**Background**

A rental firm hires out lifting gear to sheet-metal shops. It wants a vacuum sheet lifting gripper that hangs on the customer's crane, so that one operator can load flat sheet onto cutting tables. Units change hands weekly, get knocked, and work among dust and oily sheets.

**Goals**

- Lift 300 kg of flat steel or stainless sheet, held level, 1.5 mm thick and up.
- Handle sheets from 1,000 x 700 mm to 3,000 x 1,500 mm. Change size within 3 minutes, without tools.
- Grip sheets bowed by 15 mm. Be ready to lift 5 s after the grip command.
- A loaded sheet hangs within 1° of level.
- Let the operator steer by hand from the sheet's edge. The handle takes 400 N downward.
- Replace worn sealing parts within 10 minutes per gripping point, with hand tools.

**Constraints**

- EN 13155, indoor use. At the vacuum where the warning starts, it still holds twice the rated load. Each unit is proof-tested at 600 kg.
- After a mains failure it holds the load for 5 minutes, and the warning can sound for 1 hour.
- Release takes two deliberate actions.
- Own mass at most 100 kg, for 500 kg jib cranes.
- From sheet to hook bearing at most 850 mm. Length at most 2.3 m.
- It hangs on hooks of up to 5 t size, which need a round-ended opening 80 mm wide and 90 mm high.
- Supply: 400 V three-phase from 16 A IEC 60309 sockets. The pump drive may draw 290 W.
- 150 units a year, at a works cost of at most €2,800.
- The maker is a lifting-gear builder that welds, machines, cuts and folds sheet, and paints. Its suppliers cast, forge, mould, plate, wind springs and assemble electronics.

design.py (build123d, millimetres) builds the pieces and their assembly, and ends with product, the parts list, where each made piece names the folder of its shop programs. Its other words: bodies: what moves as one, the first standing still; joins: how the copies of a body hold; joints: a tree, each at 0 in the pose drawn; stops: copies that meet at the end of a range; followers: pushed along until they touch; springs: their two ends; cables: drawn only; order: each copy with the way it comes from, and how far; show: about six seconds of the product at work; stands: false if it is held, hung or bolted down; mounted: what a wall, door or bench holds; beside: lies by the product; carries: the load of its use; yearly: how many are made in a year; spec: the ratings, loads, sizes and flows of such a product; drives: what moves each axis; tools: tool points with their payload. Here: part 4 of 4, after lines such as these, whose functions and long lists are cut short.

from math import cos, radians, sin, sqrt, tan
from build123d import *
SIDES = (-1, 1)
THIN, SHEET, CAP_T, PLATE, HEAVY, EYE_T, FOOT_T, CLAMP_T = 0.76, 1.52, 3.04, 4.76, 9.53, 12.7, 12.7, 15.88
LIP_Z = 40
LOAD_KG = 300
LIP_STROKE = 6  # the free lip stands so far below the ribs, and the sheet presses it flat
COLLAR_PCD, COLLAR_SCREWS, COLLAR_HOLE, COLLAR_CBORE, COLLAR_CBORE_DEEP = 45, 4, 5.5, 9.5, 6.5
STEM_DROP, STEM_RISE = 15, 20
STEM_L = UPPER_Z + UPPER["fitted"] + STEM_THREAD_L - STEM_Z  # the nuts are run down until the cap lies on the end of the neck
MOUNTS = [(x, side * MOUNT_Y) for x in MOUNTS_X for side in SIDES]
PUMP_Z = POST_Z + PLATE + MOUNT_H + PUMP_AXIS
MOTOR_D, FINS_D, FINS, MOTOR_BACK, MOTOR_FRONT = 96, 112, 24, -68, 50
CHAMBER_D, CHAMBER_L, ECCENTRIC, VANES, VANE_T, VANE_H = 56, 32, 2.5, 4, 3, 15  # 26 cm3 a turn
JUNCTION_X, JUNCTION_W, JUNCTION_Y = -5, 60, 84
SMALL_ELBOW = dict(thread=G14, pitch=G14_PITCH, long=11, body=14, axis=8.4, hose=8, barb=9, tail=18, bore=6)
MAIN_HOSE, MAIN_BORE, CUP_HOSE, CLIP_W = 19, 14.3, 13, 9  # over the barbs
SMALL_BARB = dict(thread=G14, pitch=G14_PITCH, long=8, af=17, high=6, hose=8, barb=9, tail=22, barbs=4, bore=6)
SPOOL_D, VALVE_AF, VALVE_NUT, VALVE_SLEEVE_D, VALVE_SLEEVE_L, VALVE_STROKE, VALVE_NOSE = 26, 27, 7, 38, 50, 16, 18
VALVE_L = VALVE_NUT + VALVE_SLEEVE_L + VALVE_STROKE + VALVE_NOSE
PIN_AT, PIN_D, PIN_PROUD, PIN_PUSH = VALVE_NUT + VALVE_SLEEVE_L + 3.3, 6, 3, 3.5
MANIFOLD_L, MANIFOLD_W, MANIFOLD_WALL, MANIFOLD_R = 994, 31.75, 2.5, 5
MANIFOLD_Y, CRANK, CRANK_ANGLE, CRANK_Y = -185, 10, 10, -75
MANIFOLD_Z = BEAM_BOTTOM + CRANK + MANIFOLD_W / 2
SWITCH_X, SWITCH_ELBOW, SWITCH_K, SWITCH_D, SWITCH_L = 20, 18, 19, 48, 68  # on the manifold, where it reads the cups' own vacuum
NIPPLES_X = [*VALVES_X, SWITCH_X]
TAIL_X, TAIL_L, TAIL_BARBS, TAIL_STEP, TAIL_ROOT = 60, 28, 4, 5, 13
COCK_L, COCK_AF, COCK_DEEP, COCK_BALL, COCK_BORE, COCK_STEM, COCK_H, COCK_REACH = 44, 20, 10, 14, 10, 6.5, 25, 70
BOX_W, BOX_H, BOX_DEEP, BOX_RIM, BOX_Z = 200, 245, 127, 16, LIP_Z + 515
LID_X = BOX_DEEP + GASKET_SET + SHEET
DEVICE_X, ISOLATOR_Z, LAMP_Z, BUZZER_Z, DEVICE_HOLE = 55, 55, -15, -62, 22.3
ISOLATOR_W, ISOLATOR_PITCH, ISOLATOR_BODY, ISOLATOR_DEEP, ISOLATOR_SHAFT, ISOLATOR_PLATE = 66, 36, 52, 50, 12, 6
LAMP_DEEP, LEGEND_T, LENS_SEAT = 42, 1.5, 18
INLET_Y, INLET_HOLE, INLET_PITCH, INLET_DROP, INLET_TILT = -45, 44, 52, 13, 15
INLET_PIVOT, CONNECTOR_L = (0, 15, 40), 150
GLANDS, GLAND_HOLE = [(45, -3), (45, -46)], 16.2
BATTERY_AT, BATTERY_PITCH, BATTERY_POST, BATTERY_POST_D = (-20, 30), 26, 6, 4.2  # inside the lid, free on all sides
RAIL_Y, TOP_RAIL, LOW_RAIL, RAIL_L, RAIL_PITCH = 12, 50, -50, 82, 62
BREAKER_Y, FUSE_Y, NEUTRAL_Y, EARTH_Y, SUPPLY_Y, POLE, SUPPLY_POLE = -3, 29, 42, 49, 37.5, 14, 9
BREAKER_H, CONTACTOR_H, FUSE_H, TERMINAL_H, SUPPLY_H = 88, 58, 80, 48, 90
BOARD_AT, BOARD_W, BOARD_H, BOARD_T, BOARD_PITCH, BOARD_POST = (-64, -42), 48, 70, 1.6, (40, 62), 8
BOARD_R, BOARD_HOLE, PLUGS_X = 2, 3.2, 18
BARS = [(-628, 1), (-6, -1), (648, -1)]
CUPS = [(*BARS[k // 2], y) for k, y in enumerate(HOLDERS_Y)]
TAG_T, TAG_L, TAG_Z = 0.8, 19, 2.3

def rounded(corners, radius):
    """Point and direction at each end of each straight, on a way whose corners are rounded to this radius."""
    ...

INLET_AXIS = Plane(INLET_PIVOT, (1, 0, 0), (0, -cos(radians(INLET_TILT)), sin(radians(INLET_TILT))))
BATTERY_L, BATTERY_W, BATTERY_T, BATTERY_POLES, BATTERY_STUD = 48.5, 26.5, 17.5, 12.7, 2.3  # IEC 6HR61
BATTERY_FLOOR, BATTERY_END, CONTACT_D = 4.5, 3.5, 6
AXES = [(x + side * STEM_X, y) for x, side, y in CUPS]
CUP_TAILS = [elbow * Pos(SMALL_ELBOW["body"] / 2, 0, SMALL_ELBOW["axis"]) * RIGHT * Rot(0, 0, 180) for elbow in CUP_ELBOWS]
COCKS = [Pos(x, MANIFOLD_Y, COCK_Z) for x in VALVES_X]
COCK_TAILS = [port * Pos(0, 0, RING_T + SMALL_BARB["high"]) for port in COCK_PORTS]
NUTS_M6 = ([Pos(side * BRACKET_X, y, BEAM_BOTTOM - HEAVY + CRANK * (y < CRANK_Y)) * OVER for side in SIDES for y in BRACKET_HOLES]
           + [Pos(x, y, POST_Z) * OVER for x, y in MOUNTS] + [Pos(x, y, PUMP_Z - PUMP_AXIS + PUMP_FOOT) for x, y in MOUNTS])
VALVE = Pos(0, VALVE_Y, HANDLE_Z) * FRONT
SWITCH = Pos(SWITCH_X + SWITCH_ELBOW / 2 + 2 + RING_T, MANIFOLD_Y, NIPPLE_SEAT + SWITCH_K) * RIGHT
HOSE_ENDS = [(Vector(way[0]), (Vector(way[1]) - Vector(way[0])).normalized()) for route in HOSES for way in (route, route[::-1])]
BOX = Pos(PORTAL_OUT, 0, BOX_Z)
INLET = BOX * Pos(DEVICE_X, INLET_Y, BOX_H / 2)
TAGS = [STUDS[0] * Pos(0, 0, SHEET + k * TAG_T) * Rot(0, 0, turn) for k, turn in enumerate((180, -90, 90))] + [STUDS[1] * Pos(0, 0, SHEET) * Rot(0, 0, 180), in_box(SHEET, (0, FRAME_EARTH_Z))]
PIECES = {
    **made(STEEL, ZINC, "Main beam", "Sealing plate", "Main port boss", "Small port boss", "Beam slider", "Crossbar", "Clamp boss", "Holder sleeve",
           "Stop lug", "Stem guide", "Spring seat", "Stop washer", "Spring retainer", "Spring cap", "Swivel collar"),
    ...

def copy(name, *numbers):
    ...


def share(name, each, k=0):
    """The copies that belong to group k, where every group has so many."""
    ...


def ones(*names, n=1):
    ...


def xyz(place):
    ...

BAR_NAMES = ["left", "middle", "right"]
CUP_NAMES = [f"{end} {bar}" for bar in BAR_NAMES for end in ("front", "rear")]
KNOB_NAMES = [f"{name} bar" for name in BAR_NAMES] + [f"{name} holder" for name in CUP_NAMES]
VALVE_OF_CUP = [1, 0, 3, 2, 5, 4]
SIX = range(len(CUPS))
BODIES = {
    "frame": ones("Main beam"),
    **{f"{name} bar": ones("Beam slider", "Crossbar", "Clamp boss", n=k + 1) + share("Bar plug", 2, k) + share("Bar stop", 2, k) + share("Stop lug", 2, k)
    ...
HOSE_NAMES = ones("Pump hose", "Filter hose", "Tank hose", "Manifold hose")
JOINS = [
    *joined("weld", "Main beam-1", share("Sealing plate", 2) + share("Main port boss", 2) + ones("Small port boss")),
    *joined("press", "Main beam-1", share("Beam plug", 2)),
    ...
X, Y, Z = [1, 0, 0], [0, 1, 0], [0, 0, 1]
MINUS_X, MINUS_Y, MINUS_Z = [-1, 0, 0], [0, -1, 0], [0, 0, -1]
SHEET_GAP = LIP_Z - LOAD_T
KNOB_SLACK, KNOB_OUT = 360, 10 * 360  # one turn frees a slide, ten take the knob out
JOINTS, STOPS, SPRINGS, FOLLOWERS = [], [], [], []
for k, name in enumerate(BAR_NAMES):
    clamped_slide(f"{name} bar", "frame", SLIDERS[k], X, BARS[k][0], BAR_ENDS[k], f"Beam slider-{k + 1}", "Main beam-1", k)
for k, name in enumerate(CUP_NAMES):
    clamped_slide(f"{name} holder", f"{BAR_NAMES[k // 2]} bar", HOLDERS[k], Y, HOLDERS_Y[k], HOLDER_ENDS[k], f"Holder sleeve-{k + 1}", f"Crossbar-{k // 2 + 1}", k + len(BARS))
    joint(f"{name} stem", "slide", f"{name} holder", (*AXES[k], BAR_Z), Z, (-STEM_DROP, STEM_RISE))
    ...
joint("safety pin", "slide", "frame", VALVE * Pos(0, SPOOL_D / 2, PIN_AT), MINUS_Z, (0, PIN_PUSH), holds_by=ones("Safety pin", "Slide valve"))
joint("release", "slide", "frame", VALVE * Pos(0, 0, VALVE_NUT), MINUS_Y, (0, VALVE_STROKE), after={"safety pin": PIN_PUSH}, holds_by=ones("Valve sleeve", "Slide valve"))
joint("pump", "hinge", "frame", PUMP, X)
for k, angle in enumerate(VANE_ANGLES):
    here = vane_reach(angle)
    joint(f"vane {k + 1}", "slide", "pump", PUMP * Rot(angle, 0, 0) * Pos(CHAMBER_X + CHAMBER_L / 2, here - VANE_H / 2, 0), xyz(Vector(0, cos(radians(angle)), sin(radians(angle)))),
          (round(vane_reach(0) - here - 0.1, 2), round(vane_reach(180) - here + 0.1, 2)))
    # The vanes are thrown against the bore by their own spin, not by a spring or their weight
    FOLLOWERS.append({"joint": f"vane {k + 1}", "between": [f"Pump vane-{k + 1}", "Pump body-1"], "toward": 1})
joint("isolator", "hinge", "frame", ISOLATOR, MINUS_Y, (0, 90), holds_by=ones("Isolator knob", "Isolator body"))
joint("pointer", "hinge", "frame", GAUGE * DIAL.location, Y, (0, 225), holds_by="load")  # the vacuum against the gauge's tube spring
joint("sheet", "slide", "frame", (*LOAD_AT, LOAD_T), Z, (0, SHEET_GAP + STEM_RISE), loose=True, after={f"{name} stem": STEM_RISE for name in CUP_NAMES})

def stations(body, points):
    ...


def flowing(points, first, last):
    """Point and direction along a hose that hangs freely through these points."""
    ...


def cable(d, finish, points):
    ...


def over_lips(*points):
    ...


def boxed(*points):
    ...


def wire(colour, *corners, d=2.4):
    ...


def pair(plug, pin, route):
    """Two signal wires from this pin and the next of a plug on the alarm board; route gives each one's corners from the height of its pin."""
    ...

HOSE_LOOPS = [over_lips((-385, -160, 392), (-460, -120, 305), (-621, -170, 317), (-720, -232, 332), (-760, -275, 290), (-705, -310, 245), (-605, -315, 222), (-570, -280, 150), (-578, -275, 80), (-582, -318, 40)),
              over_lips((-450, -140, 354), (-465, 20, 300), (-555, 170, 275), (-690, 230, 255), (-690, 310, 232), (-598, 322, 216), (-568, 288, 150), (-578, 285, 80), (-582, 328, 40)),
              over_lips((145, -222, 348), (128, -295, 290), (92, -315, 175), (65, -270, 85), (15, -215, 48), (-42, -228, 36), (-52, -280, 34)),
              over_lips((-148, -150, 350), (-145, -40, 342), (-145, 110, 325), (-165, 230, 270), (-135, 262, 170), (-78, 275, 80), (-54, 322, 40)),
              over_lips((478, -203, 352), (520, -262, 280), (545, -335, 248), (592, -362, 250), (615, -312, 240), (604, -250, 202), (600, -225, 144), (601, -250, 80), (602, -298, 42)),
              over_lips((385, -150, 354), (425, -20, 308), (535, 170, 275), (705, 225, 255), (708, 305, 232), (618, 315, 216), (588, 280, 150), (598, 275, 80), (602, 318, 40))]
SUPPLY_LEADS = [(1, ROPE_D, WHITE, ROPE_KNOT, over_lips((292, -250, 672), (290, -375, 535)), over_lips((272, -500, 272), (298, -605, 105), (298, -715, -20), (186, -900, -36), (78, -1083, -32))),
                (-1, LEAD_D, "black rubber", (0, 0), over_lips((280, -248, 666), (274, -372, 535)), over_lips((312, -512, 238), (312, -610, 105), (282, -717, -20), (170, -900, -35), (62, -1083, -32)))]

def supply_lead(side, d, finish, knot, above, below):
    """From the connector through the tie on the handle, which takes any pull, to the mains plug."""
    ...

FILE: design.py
def cup_hose(k):
    """Clear polyurethane, 8 x 13, from the shoulder of one barb to that of the other; long enough for every setting."""
    first, last = COCK_TAILS[VALVE_OF_CUP[k]], CUP_TAILS[k]
    start, off, on, end = [(tail * Pos(0, 0, along)).position for tail, along in ((first, 1), (first, SMALL_BARB["tail"]), (last, SMALL_ELBOW["tail"]), (last, 1))]
    inward = -Plane(last).z_dir
    loop = flowing([off, *HOSE_LOOPS[k], on], Z, inward)
    return {"d": CUP_HOSE, "finish": "clear", "through": stations("frame", [(start, Z), *loop[:2]]) + stations(f"{BAR_NAMES[k // 2]} bar", loop[2:-4])
            + stations(f"{CUP_NAMES[k]} holder", loop[-4:-1]) + stations(f"{CUP_NAMES[k]} cup", [loop[-1], (end, inward)])}


PLUG_Y, STRIPPED = BOARD_AT[0] + PLUGS_X, 14.5 - BOX_H / 2
INLET_Z = BOX_H / 2 - INLET_DROP
ISOLATOR_Y, DEVICE_BACK = SHEET + ISOLATOR_DEEP - BOX_W / 2 - 9.5, LAMP_DEEP - LEGEND_T - BOX_W / 2
CONTACT_X, CONTACT_Z = LID_X - BATTERY_POST - BATTERY_FLOOR - BATTERY_T / 2, BATTERY_AT[1] - BATTERY_L / 2 - BATTERY_END - 1.5
TAG_ENDS = [(tag * Pos(TAG_L, 0, TAG_Z)).position - BOX.position for tag in TAGS]
PHASES = [(colour, DEVICE_X + 12 * k, BREAKER_Y + POLE * k) for k, colour in zip((-1, 0, 1), ("brown", "black", "grey"))]
PUMP_GLAND, SWITCH_GLAND = boxed(*[(x, y, STRIPPED) for x, y in GLANDS])
SWITCH_LEAD = (SWITCH * Pos(0, SWITCH_D / 2 + 3, SWITCH_L - 14)).position
CONNECTOR_TIP = (INLET * INLET_AXIS.location * Pos(0, 0, CONNECTOR_L)).position

# Supply rails
#   400 V 3-phase, 16 A: mains plug > five-core supply cable > connector > inlet > isolator > motor breaker (0.4 to 0.63 A) > contactor (6 A) > pump cable > pump motor (0.18 kW, 0.55 A, 2.5 A at the start)
#   230 V, 2 A: L3 behind the breaker > fuse > contactor coil and 12 V supply; both return to the neutral terminal
#   12 V, 1.25 A: supply > alarm board > power lamp (20 mA), battery charge (5 to 9 mA), the vacuum switch's 60 % contact (four-core switch cable) and buzzer (20 mA);
#     the buzzer sounds and flashes until the cups have 60 % vacuum
#   8.4 V, 0.2 Ah: battery > resettable fuse (120 mA) > the isolator's auxiliary contact or, in parallel, the vacuum switch's 10 % contact > alarm board;
#     it sounds the buzzer when the mains fails or the breaker trips, and when the isolator is turned off with a sheet on the cups, until that is released
#   Earth: inlet > earth terminal > the frame's earth screw, and the box's stud > pump motor and lid; the terminal earths the rail and the mounting plate
# The isolator is the stop: it cuts the pump, and the check valve keeps the vacuum. There are no brakes or encoders; the fan sits on the motor's shaft.
CABLES = [
    *[cup_hose(k) for k in SIX],
    *[supply_lead(*lead) for lead in SUPPLY_LEADS],
    cable(8, "black rubber", rounded([(MOTOR_FRONT - 5, JUNCTION_Y - 14, PUMP_Z), (150, JUNCTION_Y - 14, PUMP_Z), *over_lips((200, JUNCTION_Y - 14, 310), (PUMP_GLAND.X, JUNCTION_Y - 14, 310), (PUMP_GLAND.X, PUMP_GLAND.Y, 310)), PUMP_GLAND], 26)),
    cable(6, "black rubber", rounded([SWITCH_LEAD, (SWITCH_LEAD.X, -120, SWITCH_LEAD.Z), (SWITCH_GLAND.X, -120, SWITCH_LEAD.Z), *over_lips((SWITCH_GLAND.X, -120, 310), (SWITCH_GLAND.X, SWITCH_GLAND.Y, 310)), SWITCH_GLAND], 19)),
    *[lead for colour, x, y in PHASES for lead in (
        wire(colour, (x, ISOLATOR_Y, INLET_Z), (x, ISOLATOR_Y, ISOLATOR_Z + ISOLATOR_BODY / 2)),
        wire(colour, (x, ISOLATOR_Y, ISOLATOR_Z - ISOLATOR_BODY / 2), (x, ISOLATOR_Y, 19), (x, -37, 19), (x, -37, 103), (x, y, 103), (x, y, TOP_RAIL + BREAKER_H / 2)),
        wire(colour, (52, y, TOP_RAIL - BREAKER_H / 2), (52, y, LOW_RAIL + CONTACTOR_H / 2)),
        cable(2.4, f"{colour} plastic", flowing([*boxed((GLANDS[0][0], y, LOW_RAIL - CONTACTOR_H / 2)), PUMP_GLAND + Vector(0, (y - BREAKER_Y) / 6, 0)], MINUS_Z, MINUS_Z)))],
    wire("blue", (44, -27, INLET_Z + 4.5), (44, NEUTRAL_Y, INLET_Z + 4.5), (44, NEUTRAL_Y, TOP_RAIL + TERMINAL_H / 2)),
    wire("green", (52, -24.2, INLET_Z + 4.5), (52, EARTH_Y, INLET_Z + 4.5), (52, EARTH_Y, TOP_RAIL + TERMINAL_H / 2)),
    wire("grey", (28, BREAKER_Y + POLE, TOP_RAIL - BREAKER_H / 2), (28, BREAKER_Y + POLE, -3), (28, FUSE_Y, -3), (28, FUSE_Y, TOP_RAIL - FUSE_H / 2)),
    wire("brown", (45, FUSE_Y, TOP_RAIL + FUSE_H / 2), (45, FUSE_Y, 99), (82, FUSE_Y, 99), (82, FUSE_Y, 3), (45, SUPPLY_Y - SUPPLY_POLE / 2, 3), (45, SUPPLY_Y - SUPPLY_POLE / 2, LOW_RAIL + SUPPLY_H / 2)),
    wire("brown", (38, FUSE_Y, TOP_RAIL + FUSE_H / 2), (38, FUSE_Y, 104), (88, FUSE_Y, 104), (88, FUSE_Y, 30), (88, 4, -12), (22, 4, -12), (22, 4, LOW_RAIL + CONTACTOR_H / 2)),
    wire("blue", (36, NEUTRAL_Y, TOP_RAIL - TERMINAL_H / 2), (36, NEUTRAL_Y, 1), (36, -10, 1), (36, -10, LOW_RAIL + CONTACTOR_H / 2)),
    wire("blue", (28, NEUTRAL_Y, TOP_RAIL - TERMINAL_H / 2), (28, NEUTRAL_Y, LOW_RAIL + SUPPLY_H / 2)),
    wire("green", (25, EARTH_Y, TOP_RAIL - TERMINAL_H / 2), (25, EARTH_Y, -113), (TAG_ENDS[4].X, EARTH_Y, -113), (TAG_ENDS[4].X, EARTH_Y, TAG_ENDS[4].Z), TAG_ENDS[4]),
    wire("green", (50, EARTH_Y, TOP_RAIL - TERMINAL_H / 2), (50, EARTH_Y, 10), (50, TAG_ENDS[0].Y, -20), (50, TAG_ENDS[0].Y, TAG_ENDS[0].Z), TAG_ENDS[0]),
    wire("green", (47.4, GLANDS[0][1], STRIPPED), (47.4, GLANDS[0][1], -96), (TAG_ENDS[1].X, GLANDS[0][1], -96), (TAG_ENDS[1].X, 20, TAG_ENDS[1].Z), TAG_ENDS[1]),
    wire("green", TAG_ENDS[2], (TAG_ENDS[2].X, 88, TAG_ENDS[2].Z), (105, 88, -30), (105, 15, -30), (TAG_ENDS[3].X, 15, TAG_ENDS[3].Z), TAG_ENDS[3]),
    *pair("panel", 1, lambda side, z: [(37 - side, PLUG_Y, z), (37 - side, -70, 10), (37 - side, -70, ISOLATOR_Z - ISOLATOR_BODY / 2)]),
    *pair("panel", 3, lambda side, z: [(DEVICE_X - 6 * side, PLUG_Y, z), (DEVICE_X - 6 * side, DEVICE_BACK, LAMP_Z)]),
    *pair("panel", 5, lambda side, z: [(DEVICE_X + 6 * side, PLUG_Y, z), (DEVICE_X + 6 * side, DEVICE_BACK, BUZZER_Z)]),
    *pair("battery", 1, lambda side, z: [(95 + side, PLUG_Y, z), *[(x, BATTERY_AT[0] + side * BATTERY_POLES / 2, up) for x, up in ((95 + side, -100), (CONTACT_X, -100), (CONTACT_X, CONTACT_Z))]]),
    *pair("supply", 1, lambda side, z: [(78 + side, PLUG_Y, z), *[(x, SUPPLY_Y + side * SUPPLY_POLE / 2, up) for x, up in ((78 + side, z), (78 + side, -103), (40, -103), (40, LOW_RAIL - SUPPLY_H / 2))]]),
    *[lead for pin, shift in ((1, 2), (3, -2)) for lead in pair("switch", pin, lambda side, z: [(GLANDS[1][0] + 0.8 * (shift + side), PLUG_Y, up) for up in (z, STRIPPED)])],
]


# ---------------------------------------------------------------- the product: order of assembly

def put(copies, way=None, travel=30):
    return {"put": copies, **({"from": xyz(way), "travel": travel} if way else {})}


def in_turn(way, travel, *lists):
    return [put(copies, way, travel) for copies in lists]


def group(name, steps, way, travel):
    return [{"group": name, "steps": steps}, put([f"@{name}"], way, travel)]


def along_x(name, travel=30):
    """A left and a right copy, each from its own side."""
    return [put(copy(name, 1), MINUS_X, travel), put(copy(name, 2), X, travel)]


def from_tube_end(copies, outward):
    """A stop's nut goes in by the tube's open end, where a spanner holds it while the screw is turned."""
    return {"put": copies, "path": [[0, 0, -12], [40 * v for v in outward]]}

def crossbar_steps(k, way, travel):
    n = k + 1
    return [*group(f"crossbar {n}", [put(copy("Beam slider", n)), put(copy("Crossbar", n), MINUS_Z), put(copy("Clamp boss", n), MINUS_Y), put(share("Stop lug", 2, k), Z)], way, travel),
            put(ones("Star knob", "Knob stud", n=n), MINUS_Y)]


def holder_steps(k):
    n, bush = k + 1, share("Guide bush", 2, k)
    stem = [put(copy("Ball stud", n)), *in_turn(Z, 60, copy("Swivel collar", n), copy("Spring seat", n), copy("Stem", n)),
            *group(f"cup {n}", [put(copy("Cup plate", n)), put(copy("Cup seal", n), MINUS_Z), put(copy("Cup elbow", n), Z)], MINUS_Z, 30),
            put(share("Collar screw", COLLAR_SCREWS, k), Z), *in_turn(Z, STEM_L + 10, copy("Lower spring", n), copy("Stop washer", n))]
    holder = [put(copy("Holder sleeve", n)), put(copy("Stem guide", n), (CUPS[k][1], 0, 0)), put(copy("Clamp boss", n + len(BARS)), Z), put(bush[:1], Z), put(bush[1:], MINUS_Z),
              *group(f"stem {n}", stem, MINUS_Z, STEM_L),
              *in_turn(Z, 120, *[[each] for each in ones("Spring retainer", "Upper spring", "Spring cap", n=n) + share("Stem nut", 2, k)])]
    outward = Y if k % 2 else MINUS_Y
    return [*group(f"holder {n}", holder, outward, 160), put(ones("Star knob", "Knob stud", n=n + len(BARS)), Z), put(copy("Bar stop", n), Z),
            from_tube_end(copy("Lock nut M6", len(NUTS_M6) + n), outward), put(copy("Bar plug", n), outward)]


def hose_steps(k, way, travel):
    """A main hose with its two clips already on it."""
    clips = [put([clip], xyz(-along), 25) for clip, (_, along) in zip(share("Main hose clip", 2, k), HOSE_ENDS[2 * k:])]
    return group(f"hose {k + 1}", [put([HOSE_NAMES[k]]), *clips], way, travel)


PORTAL_STEPS = [put(ones("Pump shelf")), put(share("Foot plate", 2), MINUS_Z), put(ones("Left post", "Right post"), Z),
                put(copy("Post insert", 1, 2, 5, 6), X), put(copy("Post insert", 3, 4), MINUS_X), put(share("Post cap", 2), Z), put(ones("Top member"), MINUS_Y, 80),
                put(ones("Lifting plate"), Z), put(ones("Counterweight"), MINUS_X), *in_turn(MINUS_Y, 20, ones("Rating plate"), share("Rivet", 4)),
                *[put(share("Mount stud", 2, k) + copy("Mount rubber", k + 1), Z) for k in range(len(MOUNTS))], *in_turn(MINUS_Z, 30, share("Washer M6", 4, 2), share("Lock nut M6", 4, 2))]
MANIFOLD_STEPS = [put(ones("Manifold")), *along_x("Manifold cap"), put(ones("Inlet tail"), MINUS_Y), put(share("Valve nipple", len(NIPPLES_X)), Z),
                  put(ones("Switch elbow"), Z), *in_turn(X, 30, copy("Small sealing ring", 8), ones("Vacuum switch")),
                  *[put(ones("Ball valve", "Valve lever", n=k + 1), Z) for k in SIX], *in_turn(Z, 30, share("Small sealing ring", 6), share("Small barb", 6))]
HANDLE_STEPS = [put(ones("Handle brace")), put(ones("Valve socket"), MINUS_Y, 40), *along_x("Handle arm"), *along_x("Handle tab"),
                *group("grip", [put(ones("Grip tube")), *along_x("Handle collar")], MINUS_Y, 40), *along_x("Loop end"), put(share("Arm plug", 2), Y),
                *in_turn(Y, 30, copy("Main sealing ring", 4), copy("Main barb", 4)),
                *in_turn(MINUS_Y, 30, copy("Main sealing ring", 7), ones("Slide valve", "Valve sleeve", "Safety pin"), copy("Elbow barb", 3))]
FILTER_STEPS = [put(ones("Filter can", "Filter lid", "Filter cartridge") + share("Filter clip", 3)), put(copy("Elbow barb", 1), X),
                *in_turn(MINUS_Y, 30, copy("Main sealing ring", 6), ones("Gauge tee"), copy("Main sealing ring", 3), copy("Main barb", 3)),
                *in_turn(Z, 30, ones("Gauge washer"), ones("Gauge stem", "Gauge case", "Gauge dial", "Gauge pointer"))]
PUMP_PARTS = (ones("Motor housing", "Motor stator", "Pump rotor", "Pump body", "Pump end plate", "Fan cowl") + share("Motor bearing", 2) + share("Pump vane", VANES) + share("Pump screw", 6))
BOX_STEPS = [put(ones("Control box")), put(share("Clinch nut", 4), X, 15),
             put(share("Plate standoff", 4), MINUS_X, 15), put(copy("Earth stud", 1), MINUS_Z, 15),
             put(ones("Inlet"), Z), put(share("Screw M4x10", 4, 1), MINUS_Z, 40), put(share("Cable gland", 2), MINUS_Z, 15), put(share("Gland nut", 2), Z, 15),
             *in_turn(Z, 15, *[[each] for each in share("Ring terminal", 3)], copy("Earth nut", 1))]
PLATE_STEPS = [put(ones("Mounting plate")), put(share("Clinch nut", 4, 1), MINUS_X, 10),
               *in_turn(X, 30, share("Rail", 2) + share("Board post", 4), share("Screw M4x6", 4), ones("Alarm board"), share("Screw M3x6", 4)),
               *[put(ones(name), X) for name in ("Motor breaker", "Fuse holder", "Neutral terminal", "Earth terminal", "Contactor", "Power supply")]]
LID_STEPS = [put(ones("Box lid")), put(copy("Earth stud", 2) + share("Battery standoff", 2), X, 15),
             *in_turn(MINUS_X, 25, ones("Lid gasket"), copy("Ring terminal", 4), copy("Earth nut", 2), ones("Battery holder") + share("Battery contact", 2), copy("Screw M3x6", 5, 6), ones("Battery"))]

ORDER = [
    put(ones("Main beam")),
    *along_x("Sealing plate", 50), put(copy("Main port boss", 1), Z), put(copy("Main port boss", 2), MINUS_Y),
    *in_turn(MINUS_Z, 30, ones("Small port boss"), copy("Small sealing ring", 7), ones("Drain plug")),
    *crossbar_steps(1, MINUS_X, 1100), *crossbar_steps(0, MINUS_X, 450), *crossbar_steps(2, X, 450), put(share("Beam stop", 2), Z),
    from_tube_end(copy("Lock nut M8", 1), MINUS_X), from_tube_end(copy("Lock nut M8", 2), X), *along_x("Beam plug"),
    put(copy("Elbow barb", 2), MINUS_Y),
    *group("portal", PORTAL_STEPS, Z, 60), *in_turn(Z, 130, share("Frame washer", 4), share("Frame bolt", 4)),
    *in_turn(MINUS_Z, 40, share("Clamp plate", 2), share("Frame washer", 4, 1), share("Frame nut", 4)),
    put(share("Beam U-bolt", 2), Z, 110), *in_turn(MINUS_Z, 30, share("Manifold bracket", 2), copy("Washer M6", 1, 2, 5, 6), copy("Lock nut M6", 1, 2, 5, 6)),
    *group("manifold", MANIFOLD_STEPS, Z, 30), put(share("Manifold U-bolt", 2), Z, 60), *in_turn(MINUS_Z, 20, copy("Washer M6", 3, 4, 7, 8), copy("Lock nut M6", 3, 4, 7, 8)),
    *[step for k in SIX for step in holder_steps(k)],
    *hose_steps(1, Z, 30), *group("filter", FILTER_STEPS, Z, 60), put(share("Filter screw", 2), Y, 15),
    *hose_steps(3, MINUS_Y, 40), *group("handle", HANDLE_STEPS, MINUS_Y, 60),
    *[put(share(name, 2, k), way, 20) for k, way in enumerate((X, MINUS_X)) for name in ("Washer M8", "Handle bolt")],
    put(copy("Main hose clip", 5), X), put(copy("Main hose clip", 6), MINUS_Y), put(ones("Tank hose"), (1, -1, 0), 40),
    {"put": PUMP_PARTS, "path": [[0, 0, 25], [0, 200, 0]]},
    *[{"put": copy(name, n), "path": [[0, 0, 16], [0, 80 * side, 0]]} for name in ("Washer M6", "Lock nut M6") for n, side in zip((13, 14), SIDES)],
    *in_turn(Z, 20, copy("Washer M6", 15, 16), copy("Lock nut M6", 15, 16)),
    *in_turn(Z, 20, copy("Main sealing ring", 2, 5), ones("Check valve") + copy("Main barb", 2), copy("Main sealing ring", 1), copy("Main barb", 1)), *hose_steps(0, Z, 30),
    put(copy("Small hose clip", 1, 3, 5), Y), put(copy("Small hose clip", 2, 4, 6), MINUS_Y), put(share("Small hose clip", 6, 1), Z),
    *group("box", BOX_STEPS, X, 30), *in_turn(X, 20, share("Washer M8", 2, 2), share("Box screw", 2), copy("Ring terminal", 5), ones("Earth screw")),
    *group("switchgear", PLATE_STEPS, X, 140), put(share("Screw M4x10", 4), X, 15),
    put(ones("Isolator body"), X, 120), *in_turn(MINUS_Y, 30, ones("Isolator plate"), share("Screw M4x12", 4), ones("Isolator knob")),
    *[step for n, device in enumerate(("Lamp", "Buzzer"), 1) for step in (
        *in_turn(MINUS_Y, 30, copy("Legend holder", n), copy("Legend card", n)), put(ones(f"{device} body", f"{device} lens"), MINUS_Y, 50), {"put": copy("Device nut", n), "path": [[0, 45, 0], [90, 0, 0]]})],
    *group("lid", LID_STEPS, X, 40), put(share("Screw M4x6", 4, 1), X, 15),
    put(ones("Connector", "Connector flap"), INLET_AXIS.z_dir, 60), put(ones("Mains plug"), MINUS_Y), {"put": ones("Cable tie"), "in_place": "tied"}, put(ones("Steel sheet"), MINUS_Z),
]


def each(part, values):
    return {f"{name} {part}": value for name, value in zip(CUP_NAMES, values)}


LOOSE_KNOBS, TIGHT_KNOBS = [{f"{name} knob": turn for name in KNOB_NAMES} for turn in (KNOB_SLACK, 0)]

SHOW = [
    {"light": True, "move": {"pump": 720, "safety pin": PIN_PUSH, **LOOSE_KNOBS}, "seconds": 0.3},
    {"move": {"release": VALVE_STROKE, "left bar": -260, "middle bar": -100, "right bar": 260, **each("holder", [140, -150, 110, -145, 122, -140]),
              **each("cup.tilt", [10, -10] * 3), **each("valve", [0, 0, 90, 90, 0, 0])}, "seconds": 1.2},
    {"move": {**{f"{name} bar": 0 for name in BAR_NAMES}, **each("holder", [0] * 6), **each("cup.tilt", [0] * 6), **each("valve", [0] * 6)}, "seconds": 1.2},
    {"move": {"sheet": SHEET_GAP - LIP_STROKE, **TIGHT_KNOBS}, "seconds": 0.4},
    {"move": {"sheet": SHEET_GAP + STEM_RISE, **each("stem", [STEM_RISE] * 6)}, "seconds": 0.5},
    {"move": {"release": 0, "pointer": 30, "pump": 750}, "seconds": 0.3},
    {"move": {"safety pin": 0, "pointer": 0, "sheet": SHEET_GAP - 1, "pump": 810, **each("stem", [-1] * 6)}, "seconds": 0.8},
    {"move": {"safety pin": PIN_PUSH, "sheet": SHEET_GAP + STEM_RISE, **each("stem", [STEM_RISE] * 6)}, "seconds": 0.6},
    {"move": {"release": VALVE_STROKE, "sheet": SHEET_GAP - LIP_STROKE, **each("stem", [0] * 6)}, "seconds": 0.4},
    {"move": {"sheet": 0}, "seconds": 0.4},
]

product = {
    "name": "Vacuum sheet lifter, 300 kg",
    "yearly": 150,
    "pieces": PIECES,
    "bodies": BODIES,
    "joins": JOINS,
    "joints": JOINTS,
    "stops": STOPS,
    "followers": FOLLOWERS,
    "springs": SPRINGS,
    "cables": CABLES,
    "order": ORDER,
    "show": SHOW,
    "drives": [{"joint": "pump", "by": ["Motor stator-1", "Pump rotor-1"], "rated": 0.63, "peak": 1.4, "speed": 16500, "brake": False}],
    "tools": [{"on": f"Cup plate-{k + 1}", "at": [*AXES[k], LIP_Z], "payload_kg": LOAD_KG / len(CUPS)} for k in SIX],
    "carries": [{"on": share("Cup plate", len(CUPS)), "newtons": round(LOAD_KG * 9.81)}],
    "beside": ["Mains plug-1"],
    "stands": False,
    "mounted": ["Lifting plate-1"],  # it hangs on a crane hook and can swing there
    "spec": {
        "grams": 95500,
        "size": [2000, None, None],
        "volts": 400, "watts": 290,  # what it draws for the motor's 180 W
        "loads": [{"on": "Grip tube-1", "newtons": 400, "way": MINUS_Z}],
        "flows": [{"of": "air", "bar": -0.85, "in": xyz(VALVE * Pos(0, 0, -8)), "out": xyz(VALVE * Pos(0, 0, VALVE_L - 8)), "open": {"release": 0}, "shut": {"release": VALVE_STROKE}, "bore": 6},
                  {"of": "air", "bar": -0.85, "in": xyz(COCKS[1] * Pos(0, 0, COCK_L / 2 + 20)), "out": [TAIL_X, MANIFOLD_Y - MANIFOLD_W, MANIFOLD_Z],
                   "open": {f"{CUP_NAMES[0]} valve": 0}, "shut": {f"{CUP_NAMES[0]} valve": 90}, "bore": 5}],
    },
}
